**Background**
A bomb squad often finds a suspect car parked in a row, locked, in gear and with its handbrake on. Pulling it out, or clearing the cars around it, now puts people beside the device. The squads need a remotely operated car-towing robot that brings out a parked car and carries it away. A small special-machinery firm will build it to order for single squads, about five a year. The firm mills, turns, welds and works sheet metal. Nearby suppliers offer castings, mouldings, printed parts, gears, heat treatment, coatings and electronics.

**Goals**
- Carry cars of up to 2,000 kg, with up to 600 kg on one wheel, in any direction, without turning their wheels.
- Raise tyres of 600 to 700 mm diameter at least 10 mm clear of the floor, within a minute of reaching them.
- Move a loaded car at 5 m/min or more.
- Map the scene out to 60 m and find the wheels of parked cars.
- Work for an hour on one charge.

**Constraints**
- Access is from a car's front or rear only. Whatever goes underneath has 140 mm of height and 1,050 mm between the tyres.
- Floors are hard, sometimes wet and gritty, with a fall of up to 2 %.
- Ready for transport: at most 1.7 m long, 0.9 m wide, 2.1 m high and 360 kg.
- The squad's tractor robot tows it by an upright 25 mm hitch pin, 150 mm above the ground, across side slopes of up to 10°.
- It stays upright at every step of deployment on a level floor, also when partly unloaded.
- One stop button halts all driving, lifting and lowering, and nothing may then sink or roll away.
- Works cost: at most €150,000 each.

---

**Lifting a car that will not roll**

The wheels are locked, so each tyre must leave the floor. A flat platform under the sills loses: the springs let the wheels drop first, easily by 80 mm, and 140 mm must hold both machine and stroke. Two rollers that squeeze a tyre from front and rear lift the wheel itself.

The rollers are 74 mm in diameter, with their axes 55 mm above the floor, and close from 670 to 370 mm between centres. The smallest tyre, 600 mm, rises by √(337² − 185²) + 55 − 300 = 37 mm. If the tread dents by 15 mm, about 18 mm remains.

Each tyre gets its own bogie. Two bogies locked back to back form a pair with four driven axles, which drives between the tyres and then splits. A pair is 124 mm high over its lasers and 882 mm wide over its side cameras.

**Carrying two pairs on a narrow carrier**

Side by side on the flat, two pairs would take at least 1.76 m, against 1.7 m allowed, so the pairs travel nearly upright on two ramps, 11.3° from vertical. The choice is where to hinge the ramps.

Low hinges at the carrier's sides, 0.2 m from its middle, are simpler. Just before landing, though, a loaded ramp has its weight about 0.68 m out, against a wheel line at 0.28 m when the castors point inward. With only one pair of 80 kg aboard, on a ramp of 28, 108 kg × 0.40 m = 43 kg m overturns, and base and empty ramp resist with about 45. It all but tips.

Hinges on a central ridge, 53 mm from the middle, bring that weight in to about 0.51 m: 108 kg × 0.23 m = 25 kg m against 39. With wheels and castors 50 mm nearer the middle it would be 30 against 34, too little margin against a fall; so the front wheels stand 108 mm outside the top rails, still clear of the swinging ramps. The price of the ridge is a hoist that lowers the ridge by 900 mm while the ramps swing out. Set down, they slope at 21.5° and stand on tip rollers.

**Driving a wheel with no room for a motor**

Mecanum wheels of 110 mm let the loaded group go sideways. A 170 mm motor outboard of each axle would make a pair about 1.1 m wide, even without its gear housings. The motor therefore lies inside the lift roller's tube. Module 2 gears of 18, 24 (four times) and 30 teeth span exactly 240 mm to the axle.

The 15 N m motor gives 15 × 30/18 × 0.8 = 20 N m at 18 rpm. Eight axles push with 8 × 20/0.055 = 2.9 kN, or 0.137 of the loaded weight. I allow 0.10 for rolling sideways and 0.02 for the fall. Diagonally only half the axles drive, with 2.9/√2 = 2.1 kN or 0.097; the drag that way must be worked out before release, and may call for stronger motors. Omniwheels on the axles' inner ends, with 2 N m brakes, guide a lone bogie.

Half a 600 kg wheel load on two half rollers is 1.5 kN each. With contact 26 mm from the lug, the 10 mm pin sees 39 N m and about 400 MPa, so it is hardened 42CrMo4.

**Squeezing without letting go**

At first touch a 600 mm tyre pushes each pod outward with at most 2.94 kN × 231/245 = 2.8 kN. I allow 3.7 kN with drag. One right- and left-hand Tr20 × 4 screw moves both pods. Two nuts need about 13 N m, and the motor gives 17 before gear losses. A ball screw would need less torque but also a brake; this thread's 4° lead angle locks itself. At 60 rpm the full 150 mm stroke takes 38 s.

The roller sits 240 mm from the axle, so each pod twists its slide with 2.94 kN × 0.24 m = 706 N m. Two roller carriages per pod carry this. I estimate 14 kN on each, of 46.7 kN static, including the tyre's sideways offset. The spine is a milled 7075 channel.

**Lowering the ramps**

- **Hoist:** ridge, ramps and pairs weigh about 2.2 kN. A 3 N m worm motor on a 5 mm lead ball screw gives 3.3 kN, and its brake holds. Rails on both masts take the side loads; the ridge floats on the nut.
- **Ramps:** each asks about 500 N m, or 530 if a bogie grows to 43 kg. Two 6 kN actuators on a lever of at least 50 mm give 600. A tie between them returns their push to the ridge.
- **Ledges:** these hold the stowed pair and fold into aprons. The pair presses with about 35 N m at its bumpers' lower edge, or 38 with bogies of 43 kg; the actuator gives 50.

Climbing back on 45° rollers needs friction of √2 × tan 21.5° = 0.56 on the deck, and 0.7 on the steeper ledge. Both are faced with corundum grit.

**Seeing, docking and stopping**

A bought pan-tilt unit carries an 80 m scanner. Its tilt needs about 6.5 of 12 N m, and the pan axis mainly accelerates. A second scanner hangs upside down, with its window 65 to 120 mm above the floor, where the tyres are. Its lift moves about 50 N with 200 N, and its tilt needs 4.7 of 11 N m. A small laser on each bogie tilts 40° to watch the floor, needing 0.03 of its servo's continuous 0.2 N m.

To dock, a 3 N m motor turns an unloaded bayonet pin in a funnel that accepts 20 mm of misalignment.

The stop button opens the carrier's drive contactor and silences a safety transmitter. Receivers on the bogies then cut motor power and close the brakes.

**Making five sets a year**

Forty pod frames do not repay casting patterns, and castings would still need boring. Frames and housings are milled from 7075 plate, with each one's bearing and tube seats cut from one side. Carrier and ramps are sawn 6063 slotted profile, screwed together; welding would need straightening before the rails fit. Cross beams, ledge arms and outriggers are laser-cut aluminium plate, finished in jigs.

Electronics boxes, funnels and laser mounts are sintered PA12, which makes their pockets without tooling. Gears are hobbed and case-hardened 16MnCr5. Wheel rollers are turned from polyurethane rod, so their hardness can change without a new mould. One node board design serves all nine places.

**Leads that move**

On a bogie, the trunk cable runs through a wrap on the spine, and loops lead on to the sliding pods. The wheel motor's lead leaves behind the roller, out of the tyre's reach. Ramp cables climb inside the rear mast and cross to the ridge in an energy chain fixed at half stroke. A free-hanging conduit feeds the head.

**Building and servicing it**

A pod is stacked on its side housing: motor, cross plates, wheel set and lift rollers, then the frame, gears and cover. The electronics box drops over the leads and lifts off again. Pods bolt to the spine's slides. The carrier grows on a stand, from its lower cage to masts, ridge, ramps and head; the pairs are loaded and the ledges close. The front wheels come last, because the ledges' bars rise past their rims. Worn wheel rollers come off by pressing out their pins, and batteries are bought packs.

**Check against the brief**

- **2,000 kg, 600 kg on a wheel:** drives (diagonal travel still open) and slides suffice on paper; to be tested. The wheel rollers are the weak spot: I expect their tread to squeeze by 10 to 14 %, so they are wear parts.
- **Tyre clearance of 10 mm:** about 18 mm calculated; to be tested with real tyres.
- **Lift within a minute:** 38 s calculated, if the rollers are opened on the way in, which takes as long again; to be tested under load.
- **5 m/min and 2 % fall:** 6.2 m/min at rated speed lengthways and sideways, but 6.2/√2 = 4.4 diagonally, where 5 would need motors of 35 rpm instead of 30; rolling drag to be tested.
- **Under-car room:** met, 124 of 140 mm high and 882 of 1,050 mm wide.
- **Transport size:** met, about 1,525 × 780 × 1,865 mm of 1,700 × 900 × 2,100; rear castors turned outward make it 876 wide.
- **360 kg:** 280 kg estimated, but summed piece weights come nearer 320; to be weighed.
- **Hitch:** met, with an eye whose 30 mm bore stands upright at 150 mm.
- **10° side slope:** about 21° calculated with the castors turned inward (0.28 m over 0.73 m); to be tested.
- **Upright when partly unloaded:** holds by the sum above, 25 kg m against 39; to be tested through the whole descent. The wide stance pulls on the outriggers' screws, which sit 15 mm inside the rail's edge: with a quarter of 320 kg on a front wheel, 0.78 kN × 108/15 = 5.6 kN on three of them, before any jolt. The same load on a rear castor turned outward, its wheel 152 mm outside the rail, makes 0.78 kN × 152/15 = 7.9 kN. Their hold in the rails' slots is still to be checked.
- **60 m mapping and finding wheels:** the scanner's nominal range is 80 m; its reach on dark paint and wheel recognition are to be tested.
- **One hour:** a bogie's 14 Ah at 10 A lasts 1.4 h, and the carrier's drive pack about 1.1 h at 13 A, which it gives only while ramps move; to be tested.
- **Stop:** brakes or self-locking screws hold the load-bearing drives; to be tested. The small laser's tilt servo stays live. The carrier itself has only pedal brakes on its rear castors, so on a fall it may roll: it needs a remotely set brake, or the squad must agree to keep its tractor hitched.
- **Wet, gritty floors:** boxes have gaskets and drains; sealing and ramp grip to be tested. Pairs clear the ramp's foot by only about 2 mm, less with worn locks, whose permissible wear is still to be calculated.
- **€150,000:** not costed; the parts list must be priced first. Profiles, laser-cut plate, tool-free plastics, the shared board and the bought pan-tilt unit serve it.

design.py (build123d, millimetres) builds the pieces and their assembly, and ends with product, the parts list, where each made piece names the folder of its shop programs. Part 1 of 6:

FILE: design.py
"""Vehicle extraction robot: a carrier on castors, two ramps, and four lifting bogies stowed in pairs."""
import math
from functools import cache

from build123d import *


# ---- Bogie. X runs along the spine, Y out from the pair's middle plane, Z up from the axles.
AXLE_X = 425  # lift closed
LIFT_STROKE = 150  # each pod
WHEEL_R = 55
ROLLER_X = -240  # lift roller and wheel motor, from the axle
HUB_R, NOSE_R, HUB_FLAT, STEP_X = 40, 34, 38, -122  # outline of the pod's side plates
FRAME_Y, FRAME_T, TONGUE_X = 178, 18, -420
BAY = 190  # between pod frame and side housing
BAY_Y = FRAME_Y + FRAME_T
HOUSING_Y, HOUSING_T, FLOOR_T, COVER_T = BAY_Y + BAY, 33, 19, 11
COVER_Y = HOUSING_Y + HOUSING_T
POD_Y = COVER_Y + COVER_T  # outer face
BAY_MID = BAY_Y + BAY / 2
CROSS_X, CROSS_T, CROSS_H, CROSS_BOLT, CROSS_SUNK, CROSS_POCKET = (-65, -194), 16, 70, 16, 8.5, (110, 36, 5)
BELLY_T, BELLY_BOLT_Y = 3, (-64, 0, 64)
COVER_SCREWS = [(x, s * y) for x, y in ((-30, 33), (-78, 29.5), (-126, 29.5), (-174, 29.5), (-219, 29.5), (-265, 17.5)) for s in (1, -1)]
RING_T, RING_BOLT_R, CAP_D, CAP_RIM_D, CAP_RIM_T = 3, 32, 44, 52, 2
MODULE, GEAR_W, GEAR_PLAY, BACKLASH = 2, 13, 0.5, 0.1
PINION_Z, IDLER_Z, AXLE_GEAR_Z = 18, 24, 30
IDLER_X = [-MODULE * ((AXLE_GEAR_Z + IDLER_Z) / 2 + k * IDLER_Z) for k in range(4)]
GEAR_Y = HOUSING_Y + FLOOR_T + GEAR_PLAY
DOWEL_D, BUSH_D, BUSH_L, PULLER_R = 8, 12, 12, 19
DOWEL_SEAT_D = DOWEL_D - 0.03  # an undersize dowel reamer: in aluminium a plain H7 hole lets a dowel walk out
TIGHT, SLIP = 0.012, 0.04  # a ground k5 journal over its bore; the play of a seat that takes retaining compound
TIGHT_SMALL = 0.008  # the same in a bore of 12
AXLE_BEARING, SCREW_BEARING, SEAL = (20, 27, 42, 12), (12, 17.1, 28, 8), (20, 35, 7)  # 6004, 6001, DIN 3760
AXLE_FLOAT, SCREW_FLOAT, KEEPER_R = 0.5, 1, 18  # room behind each shaft's floating bearing; the screws that keep the lift's fixed one
AXLE_D, GEAR_SEAT_D, STUB_D, STUB_Y, AXLE_END = 25, 18, 12, 104, 421
WHEEL_KEY, GEAR_KEY, MOTOR_KEY = (8, 7, 140, 4), (6, 6, 12, 3.5), (4, 4, 12, 2.5)  # DIN 6885: width, height, length, depth in the shaft
MECANUM_L = 84
CORE_D, CORE_AF, KEY_TURN = 44, 47, 15
MECANUM_ROLLERS, MECANUM_ANGLE, MECANUM_R = 6, 45, 39.5
LUG_T, LUG_W, LUG_R, LUG_ZONE = 14, 20, 51, 25
BARREL = ((15.3, 0), (13.1, 14.5), (8.6, 28))  # half roller: radius and length from the lug; its end is relieved by 0.3
PIN_D, PIN_PRESS, SLEEVE_D, SLEEVE_L, ROLLER_FLOAT = 10, 0.04, 12, BARREL[2][1], 0.2  # the sleeve backs the tread to its end
PIN_L = LUG_T + 2 * SLEEVE_L + 4 * ROLLER_FLOAT
TUBE_D, TUBE_BORE, TUBE_SEAT, TUBE_BOSS = 60, 54, 6, (55, 5)  # the tube sits in the housing, and over a boss of the frame
LEAD_HOLE_D, LEAD_HOLE_Y = 14, 13  # the wheel motor's lead leaves sideways, out of the tyre's reach; the holes pass its plug
LEAD_SLOT, LEAD_SLOT_Y, ROLLER_LEADS = 12, BAY / 2 - LEAD_HOLE_Y, {"wheel": (5, -1), "tyre": (2, 3.5)}  # the box's slot is in line with them; each lead's diameter and height
GROMMET_W, GROMMET_T, GROMMET_TOP, GROMMET_SLIT, GUIDE_WALL = 15, 12, 12, 0.4, 2
TUBE_LOCK_Y, TUBE_LOCK_DEPTH = HOUSING_Y - 10, 4  # the set screw that keeps the tube from turning
COLLAR_D, COLLAR_L, TUBE_FLANGE_L = 70, 22, 20
LIFT_ROLLER_D, SHORT_ROLLER_L, LONG_ROLLER_L, SENSOR_RING_T, ROLLER_PLAY = 74, 50.8, 90, 6, 0.3
MOTOR_SINK, MOTOR_PILOT, MOTOR_BOLT, MOTOR_SHAFT, WHEEL_MOTOR_L = 10, 28, 14, 12, 170
OMNI_Y, OMNI_W = 108, 38
OMNI_HEX, BRAKE_D, BRAKE_L, BRAKE_BOLT_R = 19, 70, 29, 29
BOX_X, BOX_W, BOX_Z, BOX_WALL, LID_T, LID_SPLIT = (-202, -52), 184, (-32, 45), 2.5, 3, -105
GASKET_T, DRAIN_D = 1, 4
LID_Z = BOX_Z[1] + 0.8 * GASKET_T
RECEIVER_AT = (-136, BAY_MID + 75)  # in the rear pod's box
LID_SCREW_Y, LID_BOSS_Y, LID_ROW = 82, 85, 6
LID_BAR_W, LID_BAR_T = 22, 4  # under the seam
BOARD, BOARD_T, BOARD_HOLES, BOARD_X, BOARD_Z = (100, 120), 1.6, (90, 110), -130, -22
BOARD_SCREW, BOARD_PILOT = (2.9, 9.5), 2.3  # the screw forms its own thread in the box's boss
POWER_SOCKETS = {"supply": -41, "trunk": -17, "wheel": 14, "motor": 36}  # along the board's edges
SIGNAL_SOCKETS = {"brake": -46.5, "tyre": -37.5, "inner limit": -27.5, "outer limit": -16, "laser": -3.5, "camera": 10.5, "radio": 27, "stop": 42}
SOCKETS = {**{name: (-38, y) for name, y in POWER_SOCKETS.items()}, **{name: (40, y) for name, y in SIGNAL_SOCKETS.items()}, "lamp": (30, 53)}
GATE_X, GATE_W, GATE_H, GATE_Z, COMB_WEB, COMB_RIM = -150, 53, 12, 40.5, 1.5, 2  # where the cables enter the box
LEAD_D = {"outer limit": 3, "inner limit": 3, "supply": 7, "trunk": 8, "motor": 6, "radio": 2, "laser": 4, "lamp": 2, "brake": 3}  # side by side in the gate
LANE = {name: GATE_X - GATE_W / 2 + (k + 1) * COMB_WEB + sum(list(LEAD_D.values())[:k]) + d / 2 for k, (name, d) in enumerate(LEAD_D.items())}
BUMPER_X, BUMPER_T, BUMPER_Z, BUMPER_BOLT, GUSSET_T = 60, 6, (-22, 45), 7, 14
BUMPER_START = {1: 8, -1: 112}  # camera end, motor end
LAMP_AT, LAMP, LAMP_BOLT, LAMP_SEAT = (98, 23), (112, 26, 11), 48, 6  # on the long bumper
BUMPER_BOLT_Y = (FRAME_Y + FRAME_T / 2, HOUSING_Y + 9)
LASER_AT = {1: (-9, 65), -1: (53, 70)}  # docking laser, obstacle laser
LASER_BOSS = {1: (65, 18, 36, 0), -1: (129, 0, 40, 90)}  # the round mount on the bumper: y, z, diameter, and the turn of its two screws from upright
LASER_Z = {1: -1, -1: -9}  # the docking laser looks over bumper and lids; the obstacle laser clears the ledge's arms at the ramp's foot
LASER_W, LASER_SHELF, LASER_WALL, LASER_BOLT, BOSS_BOLT_R = 50, 6, 10, 20, 10
LASER_PIVOT, LASER_TILT = (39, 5), 40  # x and z of the obstacle laser's tilt axis: tilted, its beam starts 80 above the floor
LASER_CHEEK, LASER_GAP, LASER_BACK_BAR = 4, 0.5, (0, 16)  # its cradle, and the bar that passes behind it
LASER_JOURNAL_D, LASER_JOURNAL_L, LASER_PLAY, LASER_END_PLAY = 8, 5, 0.5, 1
SERVO_X, SERVO_W, SERVO_Z, SERVO_BOLTS = (-30, 10), 20, (-32, -6), [(x, z) for x in (-25, 5) for z in (-27, -15)]  # from the face of its horn
SERVO_SEAT, SERVO_LIP, SERVO_SUNK, HORN_D, HORN_T, HORN_BOLT_R = 22, 3, 3, 20, 4, 7
CAMERA_X, CAMERA_Z, CAMERA_BOLTS = -175, 34, [(-145, 21), (-205, 21)]
SPINE_L, SPINE_Y, SPINE_H, SPINE_WEB, SPINE_INSIDE = 660, (102, 174), 76, 8, 57
SPINE_BOLTS = [(y, z) for y in (120, 162) for z in (-33.25, 33.25)]
RAIL_W, RAIL_H, RAIL_SEAT, RAIL_PITCH, CARRIAGE_W, CARRIAGE_H, CARRIAGE_BOLT = 20, 17.5, 9, 60, 44, 30, 16  # size 20 profile rail
LIFT_RAIL_H, LIFT_RAIL_PITCH, RAIL_SUNK = 21, 30, 8.5  # the lift's is a size 20 roller guide, with low carriages
RAIL_Y = SPINE_Y[0] + SPINE_WEB
SHOULDER = 2  # rail and carriages are let in, so that their screws take no shear
CARRIAGE_SEAT = (-CARRIAGE_W / 2, CARRIAGE_W / 2 + 0.15)  # a carriage's ground side lies on the first shoulder; its width varies by 0.1
LIFT_RAIL_HOLES = [k * LIFT_RAIL_PITCH for k in range(-10, 11)]
CARRIAGE_X, CARRIAGE_L, CARRIAGE_PITCH = (44, 130.5), 86, 18
BLOCK_X, BLOCK_Y, BLOCK_H, BLOCK_BOLT, BLOCK_LET_IN, BLOCK_SEAT = (5, 160), RAIL_Y + CARRIAGE_H, 54, 20, 2, 25
SCREW_Y, SCREW_D, SCREW_LEAD, NUT_X, NUT = 154, 20, 4, 87, (26, 26, 42)  # Tr20 x 4
LIFT_IDLER_Y = SCREW_Y - MODULE * (PINION_Z + IDLER_Z) / 2
LIFT_MOTOR_Y = 2 * LIFT_IDLER_Y - SCREW_Y
END_T, END_Y = 12, (4, 177)
GEAR_COVER_T, GEAR_COVER_Y = 19, 46
END_X = SPINE_L / 2 + END_T
LOCK_X, LOCK_Y, LOCK_T, LOCK_LIP, LOCK_BOLT, LOCK_MOTOR_BOLT, LOCK_PIN_D, LOCK_HUB_D = 368, 0.1, 30, 4, 19, 10, 12, 18
FUNNEL_Y, FUNNEL_W, FUNNEL_MOUTH, FUNNEL_ANGLE, FUNNEL_BOLT, BAYONET = (LOCK_Y, 35), 54, 48, 30, 19, (4, 20)  # docked, funnel and bracket meet face to face
LIMIT_AT, SWITCH_PITCH = ((163, 145), (307, 162)), 1  # M8 x 1, IEC 60947-5-2; both see the slide block's outer end, 3 before each end of the stroke
WRAP_Y, WRAP_Z, WRAP_L, WRAP_D, WRAP_END_D, WRAP_PITCH, WRAP_SEAMS, TRUNK_Y = 163, 54, 460, 22, 16, 35, 5, 130
POST_X, POST_W, POST_BOLT_Y, POST_FOOT_T = 214, 14, 119, 8
AERIAL_AT, AERIAL_Z, AERIAL_D, AERIAL_L, AERIAL_BASE_L = (72, 136), 58, 18, 335, 50
SKIRT_L, SKIRT_T, SKIRT_Y, SKIRT_LEGS, SKIRT_BOLTS = 292, 2, BAY_Y + 3.5, (50, 75), [(-110, 160), (110, 160)]  # the guard over the pods' tongues
BUFFER, BUFFER_Z = (146, 38, 18), -22
PACK_X, PACK_Y, PACK_Z = -205, 48, 10  # the spine lies lower than the pack, and meets a kerb first
PACK_D, PACK_FOOT, PACK_TUBE, PACK_DOME, PACK_PAD, PACK_EAR_T = 92, 35, 388, 74, 54, 6
DOME_BALL_R, DOME_TAPER, DOME_CREASE_D, DOME_CREASE_TURN = 40, 12, 14, 122
PACK_BOLTS = [(s * 20, z) for z in (-9, 507) for s in (1, -1)]

# ---- Ramp, in the same axes: X runs down the slope.
RAMP_LEAN, RAMP_SWING, RAMP_SLOPE = 11.3, 75, 21.5  # stowed from upright; full swing; from the floor when set down
LANDING, LANDING_SLOPE, LANDING_FOLD = 100, 26, 90  # the ledges fold this far above the floor; the tip rollers land at this slope and fold, and run out from there
RUN_OUT, SPLIT = 180, 400  # how far a pair drives past the ramp's foot, and apart
HINGE_X, HINGE_Z = 53, 1264  # in the carrier
HINGE_AT = (-475, -89)  # on the ramp
RAMP_L, BEAM_Y, DECK_T, GRIP_T = 980, 427, 3, 1
BEAM_TOP = -WHEEL_R - DECK_T - GRIP_T
BEAM_Z = BEAM_TOP - 30
KNUCKLE_L = 30  # the solid head of a beam, round the hinge pin
BEAM_X, BEAM_TAPER = (KNUCKLE_L - RAMP_L / 2, 480), 48  # its lower corner is cut back this far, along the floor
THRUST_X, RUNG_X, RUNG_Z = -90, 250, BEAM_TOP - 45
ARM_Y, ARM_T, ARM_H, ARM_EYE_R = 66, 12, 24, 16  # the ledge's inner bearings; the thrust fork is bolted through the same holes of the other rung
STRINGER_Y, STRINGER_END = (122, 185), 486
TRACK_X, TRACK_T, TRACK_H, TRACK_NOSE = (-485, 400), 3, 42, (100, 22)  # it guides the omniwheels from the side, and carries none of their weight
TRACK_BOLT_X, TRACK_ROW = (-440, -40, 270), 7  # two rows of holes, so that one piece serves both sides
DECK_Y, GRIP_Y, DECK_BOLT_X, DECK_ROW = (170, 442), (198, 400), (-440, 0, 460), [-90 + 60 * k for k in range(5)]
DECK_CORNER = 16  # cut off for the crank
HOOD_Y, HOOD_X, HOOD_TOP, HOOD_END = (310, 400), -494, 57, -415
BEND_RATIO = 1.25  # inside radius over thickness
CHEEK_T, CHEEK_LEGS, CHEEK_POINT, CHEEK_X, CHEEK_BOLT_X = 3, (30, 40), 5, (188, 472), (215, 335, 455)  # an angle, and its height at the point
TIP_ROLLER_AT, TIP_ROLLER_D, TIP_ROLLER_W, TIP_PIN_L, TIP_WASHER = (485, -42), 60, 18, 16, (8.4, 24, 2)
CRANK_Y = 435  # inner face
WEDGE_NOSE, WEDGE_TOP = (539, -74), (517, -53)  # the bumpers pass over its top
LEDGE_T, LEDGE_Y, LEDGE_Z, LEDGE_BOLT_Y, LEDGE_SWING = 4, (161, 401), (-78, 2), (181, 281, 381), 95
LEDGE_BAR, LEDGE_FLAT, LEDGE_BUSH_D, LEDGE_BUSH_L = 20, 8, 23, 10  # a round bar, with flats this far from its axis
WEDGE_X, WEDGE_BOLT_X = 415, (428, 465)  # the wedges are the ledge's outer bearings
LEDGE_FACE = AXLE_X + BUMPER_X + BUMPER_T
LEDGE_X = LEDGE_FACE + GRIP_T + LEDGE_T + LEDGE_FLAT
LEDGE_AXIS_Z = -WHEEL_R - GRIP_T - LEDGE_T - LEDGE_FLAT  # folded down, the ledge is flush with the deck and reaches the floor
LEVER_R, LEVER_T, LEVER_HUB_R, LEVER_EYE_R, LEVER_PIN_D = 30, 12, 17.5, 10, 5
HINGE_PLATE_T, HINGE_PLATE_BOLTS, HINGE_PIN_L = 10, (-450, -415), 50
FORK_H, FORK_BASE, FORK_GAP, FORK_CHEEK, FORK_BOLT, FORK_LIP, FORK_PIN_D = 30, 10, 30, 12, 35, 3, 10
ACTUATOR_Y, ACTUATOR_AT, ACTUATOR_EYE_X, ACTUATOR_DROP = 75, (-150, -62), 18, 58  # two a ramp: their feet, and their eyes under the ridge; set down, they clear the top rail and the passing pair
ACTUATOR_IN, ACTUATOR_STROKE, ACTUATOR_LUG, ACTUATOR_ROD = 270, 100, 28, 25  # pin to pin when drawn in
TIE_T, TIE_H, TIE_Z, TIE_BOLT, TIE_PIN_D, TIE_BUSH_D = 16, 30, -62, 8, 12, 14
TIE_FORK_H, TIE_FORK_BOLT = 28, 28.5
THRUST_WALL, CLEVIS_CHEEK, RIDGE_FORK_LEG, RIDGE_FORK_BOLT = (-39, -23), 10, (12, 36), (14, 24)

# ---- Carrier. x across, y along, z up from the floor.
SLOT_6, SLOT_8 = (6.2, 3, 14, 9.5, 3.5), (8.2, 4.5, 16, 12.2, 4)  # opening, lip, chamber, depth, bevel
SMALL, TALL, MAST_W, MAST_SLOT, MAST_PORT, CORE = 30, 60, 80, 20, 33, 5
SIDE_X, TOP_RAIL_Y, TOP_RAIL_Z, LOW_RAIL_L, LOW_RAIL_Z = 190, (-565, 640), 235, 880, 60
POST_Y, LOW_CROSS_Y = (-425, 45, 425), 402
INSIDE_X = SIDE_X - SMALL / 2
CAGE_Z = (LOW_RAIL_Z + SMALL / 2, TOP_RAIL_Z - TALL / 2)
MAST_Y, MAST_FOOT_Z, FRONT_MAST_TOP, REAR_MAST_TOP, MAST_CAP_T = 525, 45, 1266, 1623, 12
MAST_BACK, MAST_FACE = MAST_Y - MAST_W / 2, MAST_Y + MAST_W / 2
CROSS_BEAM_T, BEAM_DIP, BEAM_NOTCH, BEAM_WINDOW = 20, 40, 50, (76, 144, -16, 10)
CROSS_BEAM_Y = MAST_BACK - CROSS_BEAM_T / 2
FRONT_CASTOR, REAR_CASTOR, CASTOR_H, CASTOR_D, CASTOR_TRAIL, CASTOR_HOLES = (313, -518), (302, 575), 195, 160, 55, (80, 105)
OUTRIGGER_OUT, OUTRIGGER_L, OUTRIGGER_T, OUTRIGGER_BOLTS = 60, 136, 10, (-36, 0, 36)
LEG_T, LEG_LEAN, LEG_TAPER, LEG_TIP, LEG_BOLTS, LEG_BOLT_IN = 15, 9, 22, 18, (-50, 0, 50), 8.5  # a front wheel's cheeks; their tips reach this far under the axle
WHEEL_PIN_D, WHEEL_PIN_L, WHEEL_HUB, SPOT_D = 12, 80, (22, 57), 24
PANEL_T, PANEL_IN = 5, 9
GRILLE_T, GRILLE_TOP, GRILLE_DEEP, GRILLE_RIM, GRILLE_SLOT, GRILLE_PITCH, GRILLE_BOLT_Z = 2, 170, 64, 20, 5, 10, (105, 155)
DECK_FLOOR_T, FLOOR_BOLT_X = 3, 120
GUARD_T, GUARD_Z, GUARD_BACK, GUARD_KNEE, GUARD_NOSE, GUARD_ANGLE, GUARD_BOLT_Y = 3, (172, 315), -490, -672, -812, 30, (-510, -548)
BRACE_T, BRACE_Y, BRACE_KNEE, BRACE_FOOT = 5, (-565, -530), 188, 54  # from the guard's bolts, down to the front mast's foot
GUARD_RELIEF, GUARD_CORNER = (-560, -590, 200), 15  # its ends are cut back above the castor plates: from, to, height
RIDGE_W, RIDGE_Z, RIDGE_HEAD_T, RIDGE_BOLT_Z, RIDGE_LET_IN = 36, (1250, 1304), 17, (1277, 1295), 3
HOIST_SEAT = MAST_BACK + SHOULDER  # the rail lies in a groove of the mast
RIDGE_END = HOIST_SEAT - CARRIAGE_H + RIDGE_LET_IN - RIDGE_HEAD_T
HOIST_CARRIAGE_Z, HOIST_CARRIAGE_L, HOIST_RAIL_Z = (1145, 1225), 77.5, (197, 1265)
HEAD_LOW, HEAD_FLAG, LOW_SWITCH_AT = 1115, (48, 66, 22), (56, 224)  # the lower limit switch sees a flag on the head's tail
NUT_PLATE, NUT_PLATE_T, FLOAT_Y, NUT_FLOAT, THRUST_WASHER = (44, 100), 12, 40, 1.5, (10, 20, 2)
NUT_PLATE_Z = RIDGE_Z[0] - THRUST_WASHER[2] - NUT_PLATE_T
HOIST_STOP, HOIST_STOP_BOLTS, HOIST_SWITCH_AT, HOIST_STOP_Z = (20, 60), (8, 32), 49, 1268
CHAIN_BLOCK, CHAIN_Z, CHAIN_T = (-32, -30), 800, 14  # where the energy chain ends, on the ridge head and on the rear mast
HOIST_RAIL_HOLES = [HOIST_RAIL_Z[0] + 24 + RAIL_PITCH * k for k in range(18)]
RAIL_BAR = (12, 5)
HOIST_PLATE_Z, HOIST_PLATE_T, HOIST_PLATE_W, HOIST_BOLT_Y, HOIST_WINDOW = 210, 20, 100, 30, (70, 145, 22)
BALL_LEAD, BALL_NUT_BOLT, BALL_TOP, WORM_BOLT = 5, 23.5, 1265, 30  # 20 x 5 ball screw
SUPPORT_H, SUPPORT_SPIGOT, SUPPORT_BOLT_R, JOURNAL_D, LOCK_NUT_Z = 25, 40, 25, 15, (-19, -11)  # FK15
CARRIER_PACK_Z, PACK_SPACER_T = 428, 12
PAN_TURN, NECK_D, NECK_H, NECK_BOLT, TILT_Z, YOKE_TOP, YOKE_BOLTS = -27, 59, 42, 18, 93, 167, (70, 40)
ADAPTER, ADAPTER_T = (153, 130), 12
SCANNER_L, SCANNER_R, SCANNER_BACK, SCANNER_SHIFT = 185, 77.5, 82, 7
SCANNER_SIDE_BOLTS, SCANNER_BACK_BOLTS = [(y, z) for y in (15, 55) for z in (32, 167)], [(x, z) for x in (-35, 35) for z in (20, 150)]
LOW_SCANNER_Y, LOW_SCANNER_TOP, LOW_LIFT, LOW_TILT = -720, 217, 90, 10
LOW_RAIL_SPAN, LOW_RAIL_BOLTS, LOW_CARRIAGE_Z, MINI_H = (180, 330), (195, 235, 275, 315), 212, 16  # MGN15 miniature rail
SLIDE_Z, SLIDE_T, SLIDE_LUG, SLIDE_ARM, SLIDE_POST = (175, 240), 20, (37.5, 57.5), 25, 12
PIVOT_Z, PIVOT_D, PIVOT_BUSH, CRADLE_T = 144, 10, (12, 15), 4  # the low scanner's tilt axis
STRUT_TOP, STRUT_W, STRUT_L, STRUT_ROD, STRUT_STROKE, STRUT_PIN_L = 378, 20, 135, 10, 32, 25  # the slim actuator that tilts it
CYLINDER_AT, CYLINDER_Z, CYLINDER_BOLT_Z = (15, -591), (456, 577), (463, 505)
RADIO_Z, RADIO_BOLTS = 1505, (-8, -32)
STOP_Z = 1342
TOW_Z, TOW_BOLT = 150, 22
MAST_HOLE_D, CONDUIT_Z, RADIO_HOLE_Z, STOP_HOLE_Z, CHAIN_HOLE_Z, FOOT_HOLE_Z, CHAIN_FOOT_Z = 16, 1000, 1450, 1272, 900, 150, 115  # cable ways
BUSH_RIM = 1.5  # of the cable bushes
ROPE_X, ROPE_LEAN = 86, 15  # a safety rope leaves the ridge head level with the hinge, so that it gains slack for its bend as the ramp swings out


# ======================================================================== features
X, Y, Z, NX, NY, NZ = (1, 0, 0), (0, 1, 0), (0, 0, 1), (-1, 0, 0), (0, -1, 0), (0, 0, -1)
CUT = Mode.SUBTRACT
PITCH = {3: 0.5, 4: 0.7, 5: 0.8, 6: 1, 8: 1.25, 10: 1.5}
CLEARANCE = {3: 3.4, 4: 4.5, 5: 5.5, 6: 6.6, 8: 9, 10: 11}
COUNTERBORE = {3: 6, 4: 8, 5: 10, 6: 11, 8: 15}
WASHER_T = 1.6  # ISO 7089, M6 and M8
POINT = math.tan(math.radians(31))  # a 118 degree drill
PIECES, HOLES, _holes = {}, {}, []


def sin(a):
    return math.sin(math.radians(a))


def cos(a):
    return math.cos(math.radians(a))


def both(half):
    return -half, half


def corners(a, b, z=0):
    return [(x, y, z) for x in both(a) for y in both(b)]


def circle(r, count, z=0, start=0):
    return [(r * cos(start + k * 360 / count), r * sin(start + k * 360 / count), z) for k in range(count)]


def piece(name, **facts):
    """Lists a piece under its name, and keeps the table of its holes in HOLES."""
    def listed(make):
        @cache
        def built():
            _holes.clear()
            part = make()
            HOLES[name] = list(_holes)
            return part
        PIECES[name] = (built, facts)
        return built
    return listed


def made(name, material, finish, **more):
    return piece(name, folder=name.lower().replace(" ", "_"), material=material, finish=finish, **more)


def bought(name, sold_as, material, finish, grams, **more):
    return piece(name, bought=sold_as, material=material, finish=finish, grams=grams, **more)


def block(xs, ys, zs, r=0, mode=Mode.ADD):
    """A block between three spans, its upright edges rounded by r."""
    with BuildSketch(Plane.XY.offset(min(zs))) as plan:
        with Locations((sum(xs) / 2, sum(ys) / 2)):
            RectangleRounded(abs(xs[1] - xs[0]), abs(ys[1] - ys[0]), r) if r else Rectangle(abs(xs[1] - xs[0]), abs(ys[1] - ys[0]))
    extrude(plan.sketch, abs(zs[1] - zs[0]), dir=Z, mode=mode)


def prism(points, span, r=0, plane=Plane.XY, mode=Mode.ADD):
    with BuildSketch(plane.offset(span[0])) as plan:
        with BuildLine():
            FilletPolyline(*points, radius=r, close=True) if r else Polyline(*points, close=True)
        make_face()
    extrude(plan.sketch, span[1] - span[0], dir=plane.z_dir, mode=mode)


def rod(d, length, at=(0, 0, 0), way=Z, mode=Mode.ADD):
    with Locations(Plane(at, z_dir=way)):
        Cylinder(d / 2, length, align=(Align.CENTER, Align.CENTER, Align.MIN), mode=mode)


def hexagon(af, span, mode=Mode.ADD):
    prism([p[:2] for p in circle(af / 2 / cos(30), 6, start=30)], span, mode=mode)


def spun(points, mode=Mode.ADD):
    """Revolves a half section of (radius, z) points about Z."""
    with BuildSketch(Plane.XZ) as half:
        with BuildLine():
            Polyline(*points, close=True)
        make_face()
    revolve(half.sketch, Axis.Z, mode=mode)


def sleeve(bore, d, length, z=0, edge=0.0, mode=Mode.ADD):
    a, b, e = bore / 2, d / 2, edge
    spun([(a, z + e), (a + e, z), (b - e, z), (b, z + e), (b, z + length - e), (b - e, z + length), (a + e, z + length), (a, z + length - e)] if e
         else [(a, z), (b, z), (b, z + length), (a, z + length)], mode)


def hole(points, way, d, depth, kind="drill", blind=False, bore=None, sink=0, core=0, pitch=None):
    """Holes that enter at the points and run along way. kind: drill, tap, ream, or seat (bored, with a flat floor).
    bore: a counterbore's diameter and depth. sink: diameter of a countersink or lead-in. core: the stock's own hole. pitch: of a fine thread. A tap drill's point is left out."""
    pitch = pitch or (PITCH[d] if kind == "tap" else 0)
    side = [(bore[0] / 2, 0), (bore[0] / 2, bore[1]), (d / 2, bore[1])] if bore else [(sink / 2, 0), (d / 2, (sink - d) / 2)] if sink else [(d / 2, 0)]
    side.append((d / 2, depth))
    r, z = d / 2, depth
    if blind and kind == "tap" and not core:
        r, z = (d - pitch) / 2, depth + 2 * pitch
        side += [(r, depth), (r, z)]
    side.append((0, z + r * POINT * (blind and kind in ("drill", "ream"))))
    cutter = Solid.revolve(Face(Wire.make_polygon([(0, 0, 0)] + [(r, 0, z) for r, z in side])), 360, Axis.Z)
    add([Plane(at, z_dir=way).location * cutter for at in points], mode=CUT)
    _holes.extend(dict(at=tuple(at), way=tuple(way), d=d, depth=depth, kind=kind, blind=blind, bore=bore, sink=sink, core=core, pitch=pitch) for at in points)


def clear(points, way, m, depth, sunk=0):
    hole(points, way, CLEARANCE[m], depth, bore=(COUNTERBORE[m], sunk) if sunk else None)


def tap(points, way, m, depth, blind=True, core=0, pitch=None):
    hole(points, way, m, depth, "tap", blind, core=core, pitch=pitch)


def threaded(points, way, m, depth):
    """A bought part's blind threads, without the tap drill's run-out"""
    tap(points, way, m, depth, core=m)


def insert_holes(points, way, m, depth):
    """For heat-set inserts, with room for the screw's tip."""
    hole(points, way, m + 1, depth, "seat", True)


def seat(at, way, d, depth):
    hole([at], way, d, depth, "seat", True, sink=d + 1)


def strip(path, thickness, span, plane):
    """Bent sheet: path is its middle line."""
    with BuildSketch(plane.offset(span[0])) as edge:
        with BuildLine():
            FilletPolyline(*path, radius=(BEND_RATIO + 0.5) * thickness)
        trace(line_width=thickness)
    extrude(edge.sketch, span[1] - span[0], dir=plane.z_dir)


def angle_section(corner, legs, thickness):
    """An extruded angle: its outer corner, and how far its two legs reach from there."""
    (u, v), (a, b) = corner, legs
    du, dv = (math.copysign(thickness, leg) for leg in legs)
    return [(u, v), (u + a, v), (u + a, v + dv), (u + du, v + dv), (u + du, v + b), (u, v + b)]


# ======================================================================== standard parts
# Screws are class 10.9, zinc plated, and go in with medium thread locker.
HEADS = {"Cap": ("ISO4762", {3: (5.5, 3), 4: (7, 4), 5: (8.5, 5), 6: (10, 6), 8: (13, 8)}),
         "Button": ("ISO7380", {3: (5.7, 1.65), 4: (7.6, 2.2), 5: (9.5, 2.75), 6: (10.5, 3.3)}),
         "Flange": ("flanged button head screw ISO 7380-2", {5: (11.8, 2.75), 6: (13.6, 3.3)}),
         "Countersunk": ("ISO10642", {4: (8.96, 2.48), 5: (11.2, 3.1)})}
SHOULDER_HEADS = {8: (6, 11, 13, 5.5), 12: (10, 16, 18, 8)}  # ISO 7379: thread, its length, head
SLOT_NUTS, NUT_NECK = {6: (10.6, 5, 5.9, 17), 8: (13.8, 6.4, 7.8, 22)}, 0.9  # width, thickness, neck, length; the neck's height
CIRCLIPS = {10: (9.6, 14, 1), 12: (11.5, 16, 1), 25: (23.9, 31, 1.2)}  # DIN 471: groove, outside, thickness
NUTS = {"Nut M5": ("ISO4032 M5", 5, 8, 4.7), "Nut M10": ("ISO4032 M10", 10, 16, 8.4), "Thin nut M10": ("ISO4035 M10", 10, 16, 5)}  # thread, flats, height


def make_screw(head, m, length):  # without chamfers, and a domed head as a cone
    d, h = HEADS[head][1][m]
    tip = [(0, -length), (m / 2, -length)]
    top = 0 if head == "Countersunk" else h
    with BuildPart() as screw:
        spun(tip + {"Cap": [(m / 2, 0), (d / 2, 0), (d / 2, h), (0, h)],
                    "Button": [(m / 2, 0), (d / 2, 0), (0.31 * d, h), (0, h)],
                    "Flange": [(m / 2, 0), (d / 2, 0), (0.3 * d, h), (0, h)],
                    "Countersunk": [(m / 2, -h), (d / 2, 0), (0, 0)]}[head])
        hexagon(m * (0.8 if head == "Cap" else 0.62), (top - 0.6 * h, top), CUT)
    return screw.part


def make_tapping_screw(d, length):  # without its cross recess
    with BuildPart() as screw:
        spun([(0, -length), (0.1 * d, -length), (d / 2, 0.8 * d - length), (d / 2, 0), (0.95 * d, 0), (0.95 * d, 0.48 * d), (0.62 * d, 0.83 * d), (0, 0.83 * d)])
    return screw.part


def make_set_screw(m, length):
    with BuildPart() as grub:
        spun([(0, -length), (0.4 * m, -length), (m / 2, 0.1 * m - length), (m / 2, 0), (0, 0)])
        hexagon(m / 2, (-0.4 * length, 0), CUT)
    return grub.part


def make_shoulder_screw(d, length):
    m, thread, head_d, head_h = SHOULDER_HEADS[d]
    with BuildPart() as screw:
        spun([(0, -length - thread), (m / 2, -length - thread), (m / 2, -length), (d / 2 - 0.02, -length), (d / 2 - 0.02, 0), (head_d / 2, 0), (head_d / 2, head_h), (0, head_h)])
        hexagon(d / 2, (0.4 * head_h, head_h), CUT)
    return screw.part


def slot_nut_section(slot):
    width, thick, neck, _ = SLOT_NUTS[slot]
    half = [(neck / 2, NUT_NECK), (neck / 2, 0), (width / 2, 0), (width / 2, 2.6 - thick), (width / 2 - 2.6, -thick)]
    return half + [(-y, z) for y, z in half[::-1]]


def make_slot_nut(slot, m, holes=(0,)):
    """With several holes it is a slot bar; x runs from the first of them."""
    _, thick, _, length = SLOT_NUTS[slot]
    with BuildPart() as nut:
        prism(slot_nut_section(slot), (-length / 2, holes[-1] - holes[0] + length / 2), plane=Plane.YZ)
        tap([(x - holes[0], 0, NUT_NECK) for x in holes], NZ, m, thick + NUT_NECK, False)
    return nut.part


def make_ring(bore, d, length, z=0):
    with BuildPart() as ring:
        sleeve(bore, d, length, z)
    return ring.part


def make_bearing_ring(bore, shoulder, d, width, outer):
    """The balls, which hold the two rings together, are drawn as a rib of the outer one"""
    with BuildPart() as ring:
        if outer:
            sleeve(shoulder + 0.2, d, width)
            sleeve(shoulder - 1.8, d, width / 2, width / 4)
        else:
            sleeve(bore, shoulder, width)
            sleeve(shoulder - 2, d, width / 2 + 0.1, width / 4 - 0.05, mode=CUT)
    return ring.part


def make_cable_bush(bore, d, length):
    with BuildPart() as bush:
        spun([(bore / 2, -length), (d / 2, -length), (d / 2, 0), (d / 2 + BUSH_RIM, 0), (d / 2 + BUSH_RIM, BUSH_RIM), (bore / 2, BUSH_RIM)])
    return bush.part


def make_circlip(groove, d, thick):
    with BuildPart() as clip:
        sleeve(groove, d, thick)
        block((-d, 0), both(1), (0, thick), mode=CUT)
    return clip.part


def make_key(width, height, length, depth):
    with BuildPart() as key:
        with BuildSketch(Plane.YZ):
            SlotOverall(length, width, rotation=90)
        extrude(amount=height)
    return key.part


def make_dowel(d, length):
    with BuildPart() as dowel:
        spun([(0, 0), (0.4 * d, 0), (d / 2, 0.1 * d), (d / 2, length - 0.1 * d), (0.4 * d, length), (0, length)])
    return dowel.part


def make_clevis_pin(d, grip):
    r, head, neck, groove = d / 2 - 0.02, d / 2 + 2, CIRCLIPS[d][0] / 2, grip + 0.2
    with BuildPart() as pin:
        spun([(0, 3), (head, 3), (head, 0), (r, 0), (r, -groove), (neck, -groove), (neck, -groove - 1.1), (r, -groove - 1.1), (r, -grip - 2.5), (r - 0.5, -grip - 3), (0, -grip - 3)])
    return pin.part


def make_nut(m, flats, height):
    with BuildPart() as nut:
        hexagon(flats, (0, height))
        rod(m, height, mode=CUT)
    return nut.part


def standard(name, sold_as, make, *sizes, **facts):
    """Lists a standard part the first time that it is used."""
    if name not in PIECES:
        piece(name, bought=sold_as, **facts)(lambda: make(*sizes))
    return name


def screw(head, m, length):
    facts = {"material": "steel", "threads": [{"male": True, "d": m, "pitch": PITCH[m], "from": [0, 0, 0], "to": [0, 0, -length]}]} if head == "Flange" else {}
    return standard(f"{head} screw M{m}x{length}", f"{HEADS[head][0]} M{m}x{length}", make_screw, head, m, length, finish="zinc steel", **facts)


def set_screw(m, length):
    return standard(f"Set screw M{m}x{length}", f"ISO4026 M{m}x{length}", make_set_screw, m, length, finish="blackened steel")


def shoulder_screw(d, length):
    m, thread = SHOULDER_HEADS[d][:2]
    return standard(f"Shoulder screw {d}x{length}", f"shoulder screw ISO 7379 {d} x {length}, M{m}", make_shoulder_screw, d, length, material="steel", finish="zinc steel",
                    threads=[{"male": True, "d": m, "pitch": PITCH[m], "from": [0, 0, -length], "to": [0, 0, -length - thread]}])


def slot_nut(slot, m):
    return standard(f"Slot nut {slot} M{m}", f"T-slot nut with spring ball for profile, slot {slot}, M{m}, steel", make_slot_nut, slot, m, material="mild steel", finish="zinc steel")


def insert(m):
    length = {3: 6, 4: 8, 5: 10}[m]
    return standard(f"Insert M{m}", f"INSERT M{m}x{length}", make_ring, m, m + 1, length, -length)


def washer(m):
    return standard(f"Washer M{m}", f"ISO7089 M{m}", make_ring, m + 0.4, 2 * m, WASHER_T, finish="zinc steel")


def cable_bush(bore, d, length):
    return standard(f"Cable bush {d}", f"push-in cable grommet for a hole of {d}, bore {bore}, {length} long", make_cable_bush, bore, d, length, material="rubber", finish="black rubber")


def dowel(d, length):
    return standard(f"Dowel {d}x{length}", f"hardened dowel pin {d} m6 x {length}, steel, ISO 8734", make_dowel, d, length, material="bearing steel", finish="ground steel")


def clevis_pin(d, grip):
    return standard(f"Clevis pin {grip}", f"hardened clevis pin with circlip groove, {d} h8, grip {grip}", make_clevis_pin, d, grip, material="alloy steel 42CrMo4", finish="zinc steel")


def hex_nut(name):
    return standard(name, NUTS[name][0], make_nut, *NUTS[name][1:], finish="zinc steel")


def wrapped_bush(bore, d, length):
    return standard(f"Wrapped bush {bore}", f"wrapped composite bush {bore} x {d} x {length}", make_ring, bore + 0.05, d, length, material="steel", finish="steel")


def bearing(number, sizes):
    return [standard(f"Bearing {number} {ring}", f"BEARING {number}", make_bearing_ring, *sizes, ring == "outer") for ring in ("outer", "inner")]


def circlip(shaft):
    groove, d, thick = CIRCLIPS[shaft]
    return standard(f"Circlip {shaft}", f"external circlip DIN 471 {shaft} x {thick}", make_circlip, groove, d, thick, material="spring steel", finish="blackened steel", flexible=True)


def key(sizes):
    return standard("Key {}x{}x{}".format(*sizes), "parallel key DIN 6885 A {} x {} x {}".format(*sizes), make_key, *sizes, material="steel C45", finish="steel")


# ======================================================================== pod
AL, HARD_AL, SHEET_AL, PROFILE_AL = "aluminium 6061-T6", "aluminium 7075-T6", "aluminium 5052-H32", "aluminium 6063-T6"
GEAR_STEEL, SHAFT_STEEL, ACETAL = "case-hardening steel 16MnCr5", "alloy steel 42CrMo4", "acetal (POM)"
BRIGHT, WHITE, IVORY, BLACK, CHARCOAL = "aluminium", "white paint", "#eee8dc plastic", "black plastic", "#3a3338 plastic"


def side_plate(thickness, hand=0, tongue=False):
    """The outline that frame, housing and cover share; hand puts the step on the floor's side."""
    flat = math.sqrt(HUB_R ** 2 - HUB_FLAT ** 2)
    s = hand or 1
    with BuildSketch() as plan:
        with BuildLine():
            for k in (1, -1):
                ThreePointArc((HUB_FLAT, k * flat), (HUB_R * cos(50), k * HUB_R * sin(50)), (0, k * HUB_R))
            Line((HUB_FLAT, -flat), (HUB_FLAT, flat))
            Line((0, -s * HUB_R), (ROLLER_X, -s * NOSE_R))
            if tongue:
                Polyline((ROLLER_X, -NOSE_R), (TONGUE_X, -NOSE_R), (TONGUE_X, NOSE_R), (ROLLER_X, NOSE_R), (0, HUB_R))
            else:
                ThreePointArc((ROLLER_X, -NOSE_R), (ROLLER_X - NOSE_R, 0), (ROLLER_X, NOSE_R))
                FilletPolyline((ROLLER_X, s * NOSE_R), (STEP_X, s * NOSE_R), (STEP_X + 7, s * (HUB_R - 1)), (0, s * HUB_R), radius=9)
        make_face()
    extrude(plan.sketch, thickness, dir=Z)


def cross_bolts(z):
    return [(x, y, z) for x in CROSS_X for y in both(CROSS_BOLT)]


def gear_pockets(centres, floor, top):
    with BuildSketch(Plane.XY.offset(floor)) as pockets:
        for x, y, r in centres:
            with Locations((x, y)):
                Circle(r)
    extrude(pockets.sketch, top - floor, dir=Z, mode=CUT)


def gear_room(teeth):
    return MODULE * (teeth + 2) / 2 + 1


@made("Pod frame", HARD_AL, BRIGHT)
def make_pod_frame():
    with BuildPart() as frame:
        side_plate(FRAME_T, tongue=True)
        block((TONGUE_X - 10, BLOCK_X[1] - AXLE_X + 7), both(BLOCK_H / 2 + 0.05), (0, BLOCK_LET_IN), 6.5, CUT)
        deep = AXLE_BEARING[3] + AXLE_FLOAT  # this bearing floats; the one in the side housing locates the axle
        seat((0, 0, FRAME_T), NZ, AXLE_BEARING[2] + SLIP, deep)
        hole([(0, 0, FRAME_T - deep)], NZ, 36, FRAME_T - deep)
        rod(TUBE_BOSS[0] - 0.06, TUBE_BOSS[1], (ROLLER_X, 0, FRAME_T))  # both moments peak here, so the plate stays whole
        clear(cross_bolts(0), Z, 8, FRAME_T, CROSS_SUNK)
        clear([(x - AXLE_X, y, FRAME_T) for x in CARRIAGE_X for y in both(BLOCK_BOLT)], NZ, 6, FRAME_T, 6.5)
        tap(circle(BRAKE_BOLT_R, 3, start=60), Z, 4, 8)
        tap([(HUB_FLAT, y, BUMPER_BOLT_Y[0] - FRAME_Y) for y in both(BUMPER_BOLT)], NX, 4, 9)
    return frame.part


def side_housing(hand):
    with BuildPart() as housing:
        side_plate(HOUSING_T, hand)
        gear_pockets([(0, 0, gear_room(AXLE_GEAR_Z))] + [(x, 0, gear_room(IDLER_Z)) for x in IDLER_X] + [(ROLLER_X, 0, 25.5)], FLOOR_T, HOUSING_T)
        seat((0, 0, 0), Z, AXLE_BEARING[2] + SLIP, AXLE_BEARING[3])
        hole([(0, 0, AXLE_BEARING[3])], Z, SEAL[1], SEAL[2], "seat")
        seat((ROLLER_X, 0, 0), Z, TUBE_D, TUBE_SEAT)
        hole([(ROLLER_X, 0, TUBE_SEAT)], Z, TUBE_BORE, MOTOR_SINK - TUBE_SEAT, "seat", True)
        hole([(ROLLER_X, 0, MOTOR_SINK)], Z, MOTOR_PILOT, FLOOR_T - MOTOR_SINK, "seat")
        clear([(ROLLER_X + x, y, FLOOR_T) for x, y, _ in corners(MOTOR_BOLT, MOTOR_BOLT)], NZ, 4, FLOOR_T - MOTOR_SINK, 4.5)
        hole([(x, 0, FLOOR_T) for x in IDLER_X], NZ, DOWEL_SEAT_D, FLOOR_T, "ream", sink=DOWEL_D + 1)
        clear(cross_bolts(FLOOR_T), NZ, 8, FLOOR_T, CROSS_SUNK)
        tap([(x, y, HOUSING_T) for x, y in COVER_SCREWS], NZ, 3, 9.5)
        tap([(HUB_FLAT, y, BUMPER_BOLT_Y[1] - HOUSING_Y) for y in both(BUMPER_BOLT)], NX, 4, 9)
    return housing.part


def side_cover(hand):
    with BuildPart() as cover:
        side_plate(COVER_T, hand)
        hole([(0, 0, COVER_T)], NZ, 36, COVER_T, bore=(CAP_RIM_D + 1, CAP_RIM_T))
        hole([(x, 0, 0) for x in IDLER_X], Z, DOWEL_D + 0.1, 6, blind=True, sink=DOWEL_D + 1)
        clear([(x, y, COVER_T) for x, y in COVER_SCREWS], NZ, 3, COVER_T, 3.2)
        tap(circle(RING_BOLT_R, 8, COVER_T, 22.5), NZ, 3, 6.5)
        if hand > 0:
            tap([(x, -z, COVER_T) for x, z in CAMERA_BOLTS], NZ, 3, 7)
    return cover.part


@made("Side housing left", HARD_AL, BRIGHT)
def make_side_housing_left():
    return side_housing(1)


@made("Side housing right", HARD_AL, BRIGHT)
def make_side_housing_right():
    return side_housing(-1)


@made("Side cover left", AL, BRIGHT)
def make_side_cover_left():
    return side_cover(1)


@made("Side cover right", AL, BRIGHT)
def make_side_cover_right():
    return side_cover(-1)

@made("Hub ring", AL, BRIGHT)
def make_hub_ring():
    with BuildPart() as ring:
        sleeve(CAP_D + 0.6, 2 * HUB_R, RING_T)
        clear(circle(RING_BOLT_R, 8, RING_T, 22.5), NZ, 3, RING_T)
    return ring.part


@made("Hub cap", "PA12", IVORY)
def make_hub_cap():
    rim, top = CAP_RIM_T + RING_T, 12
    with BuildPart() as cap:
        with BuildSketch(Plane.XZ):
            with BuildLine():
                Polyline((0, top), (0, 0), (CAP_RIM_D / 2, 0), (CAP_RIM_D / 2, CAP_RIM_T), (CAP_D / 2, CAP_RIM_T), (CAP_D / 2, rim))
                TangentArc((0, top), (CAP_D / 2, rim), tangent=X)
            make_face()
        revolve(axis=Axis.Z)
        with Locations(Location((0, 0, top), (0, 0, 40))):
            Box(CAP_D, 3, 6, mode=CUT)
    return cap.part


@made("Cross plate", AL, BRIGHT)
def make_cross_plate():
    length, high, depth = CROSS_POCKET
    with BuildPart() as plate:
        block(both(BAY / 2), both(CROSS_H / 2), (0, CROSS_T))
        for span in ((0, depth), (CROSS_T - depth, CROSS_T)):
            block(both(length / 2), both(high / 2), span, 8.5, CUT)
        for s in (1, -1):
            tap([(s * BAY / 2, y, CROSS_T / 2) for y in both(CROSS_BOLT)], (-s, 0, 0), 8, 22.5)
        tap([(x, CROSS_H / 2, CROSS_T / 2) for x in (-LID_SCREW_Y, 0, LID_SCREW_Y)], NY, 3, 7.5)
        tap([(x, -CROSS_H / 2, CROSS_T / 2) for x in BELLY_BOLT_Y], Y, 6, 10.5)
        tap([(TUBE_LOCK_Y - BAY_MID, 0, CROSS_T)], NZ, 8, CROSS_T, False)
        hole([(LEAD_HOLE_Y - BAY / 2, 0, CROSS_T)], NZ, LEAD_HOLE_D, CROSS_T, sink=LEAD_HOLE_D + 1)
    return plate.part


def belly_bolts(z):
    return [(x, y, z) for x in CROSS_X for y in BELLY_BOLT_Y]


@made("Belly plate", AL, BRIGHT)
def make_belly_plate():  # ties the cross plates, so that the tyre can't rack the pod
    with BuildPart() as plate:
        block((CROSS_X[1] - CROSS_T / 2, CROSS_X[0] + CROSS_T / 2), both(BELLY_BOLT_Y[-1] + 14), (0, BELLY_T), 4)
        clear(belly_bolts(0), Z, 6, BELLY_T)
    return plate.part


def axle_section():
    """Half section, z from the inner end."""
    stub, journal, body = STUB_D / 2 - 0.02, (AXLE_BEARING[0] + TIGHT) / 2, AXLE_D / 2 - 0.02
    a, b, gear = BAY_MID - MECANUM_L, BAY_MID + MECANUM_L, (GEAR_SEAT_D - SLIP) / 2
    side = [(0, STUB_Y), (stub - 0.5, STUB_Y), (stub, STUB_Y + 0.5), (stub, OMNI_Y - 1.1), (5.75, OMNI_Y - 1.1), (5.75, OMNI_Y), (stub, OMNI_Y), (stub, FRAME_Y + 2),
            (journal - 1, FRAME_Y + 2), (journal, FRAME_Y + 3), (journal, BAY_Y), (body - 0.5, BAY_Y), (body, BAY_Y + 0.5),
            (body, a - 1.3), (11.95, a - 1.3), (11.95, a), (body, a), (body, b), (11.95, b), (11.95, b + 1.3), (body, b + 1.3),
            (body, HOUSING_Y - 0.5), (body - 0.5, HOUSING_Y), (journal, HOUSING_Y), (journal, GEAR_Y - 0.4), (journal - 0.4, GEAR_Y),
            (gear, GEAR_Y), (gear, AXLE_END - 1), (gear - 1, AXLE_END), (0, AXLE_END)]
    return [(r, y - STUB_Y) for r, y in side]


AXLE_KEYS = [(WHEEL_KEY, AXLE_D, BAY_MID), (GEAR_KEY, GEAR_SEAT_D, GEAR_Y + GEAR_W / 2)]


@made("Axle", SHAFT_STEEL, "steel")
def make_axle():
    with BuildPart() as axle:
        spun(axle_section())
        for (width, height, length, depth), d, y in AXLE_KEYS:
            with BuildSketch(Plane.YZ.offset(d / 2 - depth)):
                with Locations((0, y - STUB_Y)):
                    SlotOverall(length, width, rotation=90)
            extrude(amount=height, mode=CUT)
    return axle.part


def keyway(sizes, bore):
    """Width and reach from the axis of a hub's keyway."""
    return sizes[0], bore / 2 - sizes[3] + sizes[1] + 0.3


def roller_place(k, hand):
    """On a Mecanum hub: z along the k-th roller, x radial."""
    return Rot(0, 0, KEY_TURN + k * 360 / MECANUM_ROLLERS) * Pos(MECANUM_R, 0, 0) * Rot(hand * MECANUM_ANGLE, 0, 0)


def mecanum_hub(hand):
    with BuildPart() as hub:
        sleeve(AXLE_D, CORE_D, MECANUM_L, -MECANUM_L / 2, 0.5)
        with BuildSketch(Plane.XY.offset(-LUG_ZONE / 2)):
            RegularPolygon(CORE_AF / 2, 6, major_radius=False, rotation=KEY_TURN + 30)
            Circle(AXLE_D / 2, mode=CUT)
        extrude(amount=LUG_ZONE)
        for k in range(MECANUM_ROLLERS):
            at = roller_place(k, hand)
            with Locations(at * Pos(LUG_R - MECANUM_R, 0, 0)):
                Box(LUG_R - CORE_AF / 2, LUG_W, LUG_T, align=(Align.MAX, Align.CENTER, Align.CENTER))
            mouth = Plane(at * Pos(0, 0, LUG_T / 2))
            hole([tuple(mouth.origin)], tuple(-mouth.z_dir), PIN_D, LUG_T, "ream")
        rod(2 * LUG_R, MECANUM_L, (0, 0, -MECANUM_L / 2), mode=Mode.INTERSECT)
        width, reach = keyway(WHEEL_KEY, AXLE_D)
        block((0, reach), both(width / 2), both(MECANUM_L / 2), mode=CUT)
    return hub.part


@made("Mecanum hub left", HARD_AL, BRIGHT)
def make_mecanum_hub_left():
    return mecanum_hub(1)


@made("Mecanum hub right", HARD_AL, BRIGHT)
def make_mecanum_hub_right():
    return mecanum_hub(-1)


@made("Mecanum roller", "TPU", "#7a4f30 plastic")
def make_mecanum_roller():  # 60 Shore D
    with BuildPart() as roller:
        with BuildSketch(Plane.XZ):
            with BuildLine():
                ThreePointArc(*BARREL)
                Polyline(BARREL[2], (0, SLEEVE_L), (0, 0), BARREL[0])
            make_face()
        revolve(axis=Axis.Z)
        hole([(0, 0, 0)], Z, SLEEVE_D + 0.1, SLEEVE_L)
    return roller.part


@made("Roller sleeve", "phosphor bronze", "bronze")
def make_roller_sleeve():  # bonded into its roller, it runs greased on the pin
    with BuildPart() as bush:
        rod(SLEEVE_D, SLEEVE_L)
        hole([(0, 0, 0)], Z, PIN_D + 0.1, SLEEVE_L, "ream")
    return bush.part


PIN_R, PIN_EDGE, PIN_TAP, PIN_HEAD = (PIN_D + PIN_PRESS) / 2, 0.4, 9.5, (SLEEVE_D, 1.5)


@made("Roller pin", SHAFT_STEEL, "ground steel")
def make_roller_pin():  # pressed through the lug; a head keeps one roller and a screw the other
    end, (head, high) = PIN_L / 2, PIN_HEAD
    with BuildPart() as pin:
        spun([(0, -end), (PIN_R - PIN_EDGE, -end), (PIN_R, PIN_EDGE - end), (PIN_R, end), (head / 2, end), (head / 2, end + high), (0, end + high)])
        tap([(0, 0, -end)], Z, 5, PIN_TAP)
    return pin.part


def spur_gear(teeth, bore, key_sizes=None, puller=False):
    pitch = MODULE * teeth / 2
    base, tip, root = pitch * cos(20), pitch + MODULE, pitch - 1.25 * MODULE
    involute = lambda r: math.degrees(math.tan(a := math.acos(min(base / r, 1))) - a)
    half = lambda r: math.degrees((math.pi * MODULE / 2 - BACKLASH) / 2 / pitch) + involute(pitch) - involute(r)
    at = lambda r, a: (r * cos(a), r * sin(a))
    low = max(base, root)
    with BuildPart() as gear:
        with BuildSketch():
            with BuildLine():
                for k in range(teeth):
                    a, b = k * 360 / teeth, (k + 1) * 360 / teeth
                    for s in (1, -1):
                        ThreePointArc(*[at(r, a + s * half(r)) for r in (low, pitch, tip)])
                    Line(at(tip, a - half(tip)), at(tip, a + half(tip)))
                    Polyline(at(low, a + half(low)), at(root, a + half(low)), at(root, b - half(low)), at(low, b - half(low)))
            make_face()
        extrude(amount=GEAR_W)
        hole([(0, 0, GEAR_W)], NZ, bore, GEAR_W, "ream", sink=bore + 1)
        spun([(0, 0), (bore / 2 + 0.5, 0), (0, bore / 2 + 0.5)], CUT)
        if key_sizes:
            width, reach = keyway(key_sizes, bore)
            block((0, reach), both(width / 2), (0, GEAR_W), mode=CUT)
        if puller:
            tap([(0, y, GEAR_W) for y in both(PULLER_R)], NZ, 6, GEAR_W, False)
    return gear.part


@made("Pinion", GEAR_STEEL, "steel")
def make_pinion():
    return spur_gear(PINION_Z, MOTOR_SHAFT, MOTOR_KEY)


@made("Idler", GEAR_STEEL, "steel")
def make_idler():
    return spur_gear(IDLER_Z, BUSH_D)


@made("Axle gear", GEAR_STEEL, "steel")
def make_axle_gear():
    return spur_gear(AXLE_GEAR_Z, GEAR_SEAT_D, GEAR_KEY, puller=True)


TUBE_R, RING_Y = TUBE_D / 2 - 0.03, BAY_Y + COLLAR_L + SHORT_ROLLER_L + 2 * ROLLER_PLAY + SENSOR_RING_T / 2


def motor_tube_section():
    """The boss's seat, then the outside; z from 0.2 off the frame."""
    r, end, inner, deep = TUBE_R, BAY + TUBE_SEAT - 0.4, TUBE_BOSS[0] / 2, TUBE_BOSS[1] + 1
    b = BAY - 0.2
    a = b - TUBE_FLANGE_L
    return ([(TUBE_BORE / 2, deep), (inner, deep), (inner, 0.5), (inner + 0.5, 0)],
            [(r - 0.5, 0), (r, 0.5), (r, a), (COLLAR_D / 2, a), (COLLAR_D / 2, b), (r, b), (r, end - 0.5), (r - 0.5, end), (TUBE_BORE / 2, end)])


@made("Motor tube", HARD_AL, BRIGHT)
def make_motor_tube():
    with BuildPart() as tube:
        spun(sum(motor_tube_section(), []))
        hole([(TUBE_D / 2, 0, LEAD_HOLE_Y - 0.2)], NX, LEAD_HOLE_D, 6)
        for x, y in (X[:2], Y[:2], NX[:2], NY[:2]):
            hole([(x * COLLAR_D / 2, y * COLLAR_D / 2, TUBE_LOCK_Y - BAY_Y - 0.2)], (-x, -y, 0), 8.2, TUBE_LOCK_DEPTH, blind=True)
    return tube.part


@made("Tube collar", AL, BRIGHT)
def make_tube_collar():
    with BuildPart() as collar:
        sleeve(TUBE_D, COLLAR_D, COLLAR_L, edge=0.5)
        hole([(COLLAR_D / 2, 0, LEAD_HOLE_Y)], NX, LEAD_HOLE_D, 8)
        for s in (1, -1):
            tap([(0, s * COLLAR_D / 2, COLLAR_L / 2)], (0, -s, 0), 5, 6, False)
    return collar.part


def lift_roller_section(length):
    r, bore = LIFT_ROLLER_D / 2, TUBE_D / 2 + 0.15
    return [(bore, 0), (r - 1, 0), (r, 1), (r, length - 1), (r - 1, length), (bore, length)]


@made("Short lift roller", ACETAL, IVORY)
def make_short_lift_roller():
    with BuildPart() as roller:
        spun(lift_roller_section(SHORT_ROLLER_L))
    return roller.part


@made("Long lift roller", ACETAL, IVORY)
def make_long_lift_roller():
    with BuildPart() as roller:
        spun(lift_roller_section(LONG_ROLLER_L))
    return roller.part


SENSOR_RING_R, TAPE_T, TAPE_ARC, RECESS_ARC = LIFT_ROLLER_D / 2 - 0.5, 2, (85, 165), (40, 166)
RECESS_R = SENSOR_RING_R - TAPE_T - 0.2


@made("Sensor ring", "stainless steel 304", "dark grey paint")
def make_sensor_ring():  # the switch and its lead lie in a recess, below the rollers; the tread bulges in and presses it
    with BuildPart() as ring:
        rod(2 * SENSOR_RING_R, SENSOR_RING_T)
        prism([(0, 0)] + [(2 * SENSOR_RING_R * cos(a), 2 * SENSOR_RING_R * sin(a)) for a in (RECESS_ARC[0], 90, RECESS_ARC[1])], (0, SENSOR_RING_T), mode=CUT)
        rod(2 * RECESS_R, SENSOR_RING_T)
        block((0, CROSS_X[1] - CROSS_T / 2 - ROLLER_X - 0.2), both(24), (0, SENSOR_RING_T), 2)  # its flat lies on the cross plate
        rod(TUBE_D + 0.3, SENSOR_RING_T, mode=CUT)
    return ring.part


@bought("Tyre switch", "pressure-sensitive tape switch 5 x 2 under a stainless wear strip, 24 V", "PVC", BLACK, 3)
def make_tyre_switch():
    with BuildPart() as tape:
        with BuildSketch(Plane.XZ.rotated((0, 0, TAPE_ARC[0]))):
            with Locations((RECESS_R + TAPE_T / 2, SENSOR_RING_T / 2)):
                Rectangle(TAPE_T, SENSOR_RING_T - 1)
        revolve(axis=Axis.Z, revolution_arc=TAPE_ARC[1] - TAPE_ARC[0])
    return tape.part


def lid_screws(z):
    """Those that reach the cross plates, those that end in the box's bosses, and those that end in the lid bar."""
    return ([(x, y, z) for x in CROSS_X for y in (-LID_SCREW_Y, 0, LID_SCREW_Y)],
            [(LID_SPLIT + x, y, z) for x in both(LID_ROW) for y in both(LID_BOSS_Y)],
            [(LID_SPLIT + x, 0, z) for x in both(LID_ROW)])


def board_holes(z):
    return corners(BOARD_HOLES[0] / 2, BOARD_HOLES[1] / 2, z)


WELL_X = (CROSS_X[1] + CROSS_T / 2 + 0.5, CROSS_X[0] - CROSS_T / 2 - 0.5)
GROMMET_X, LID_BAR_Z = WELL_X[0] + BOX_WALL, BOX_Z[1] - LID_BAR_T
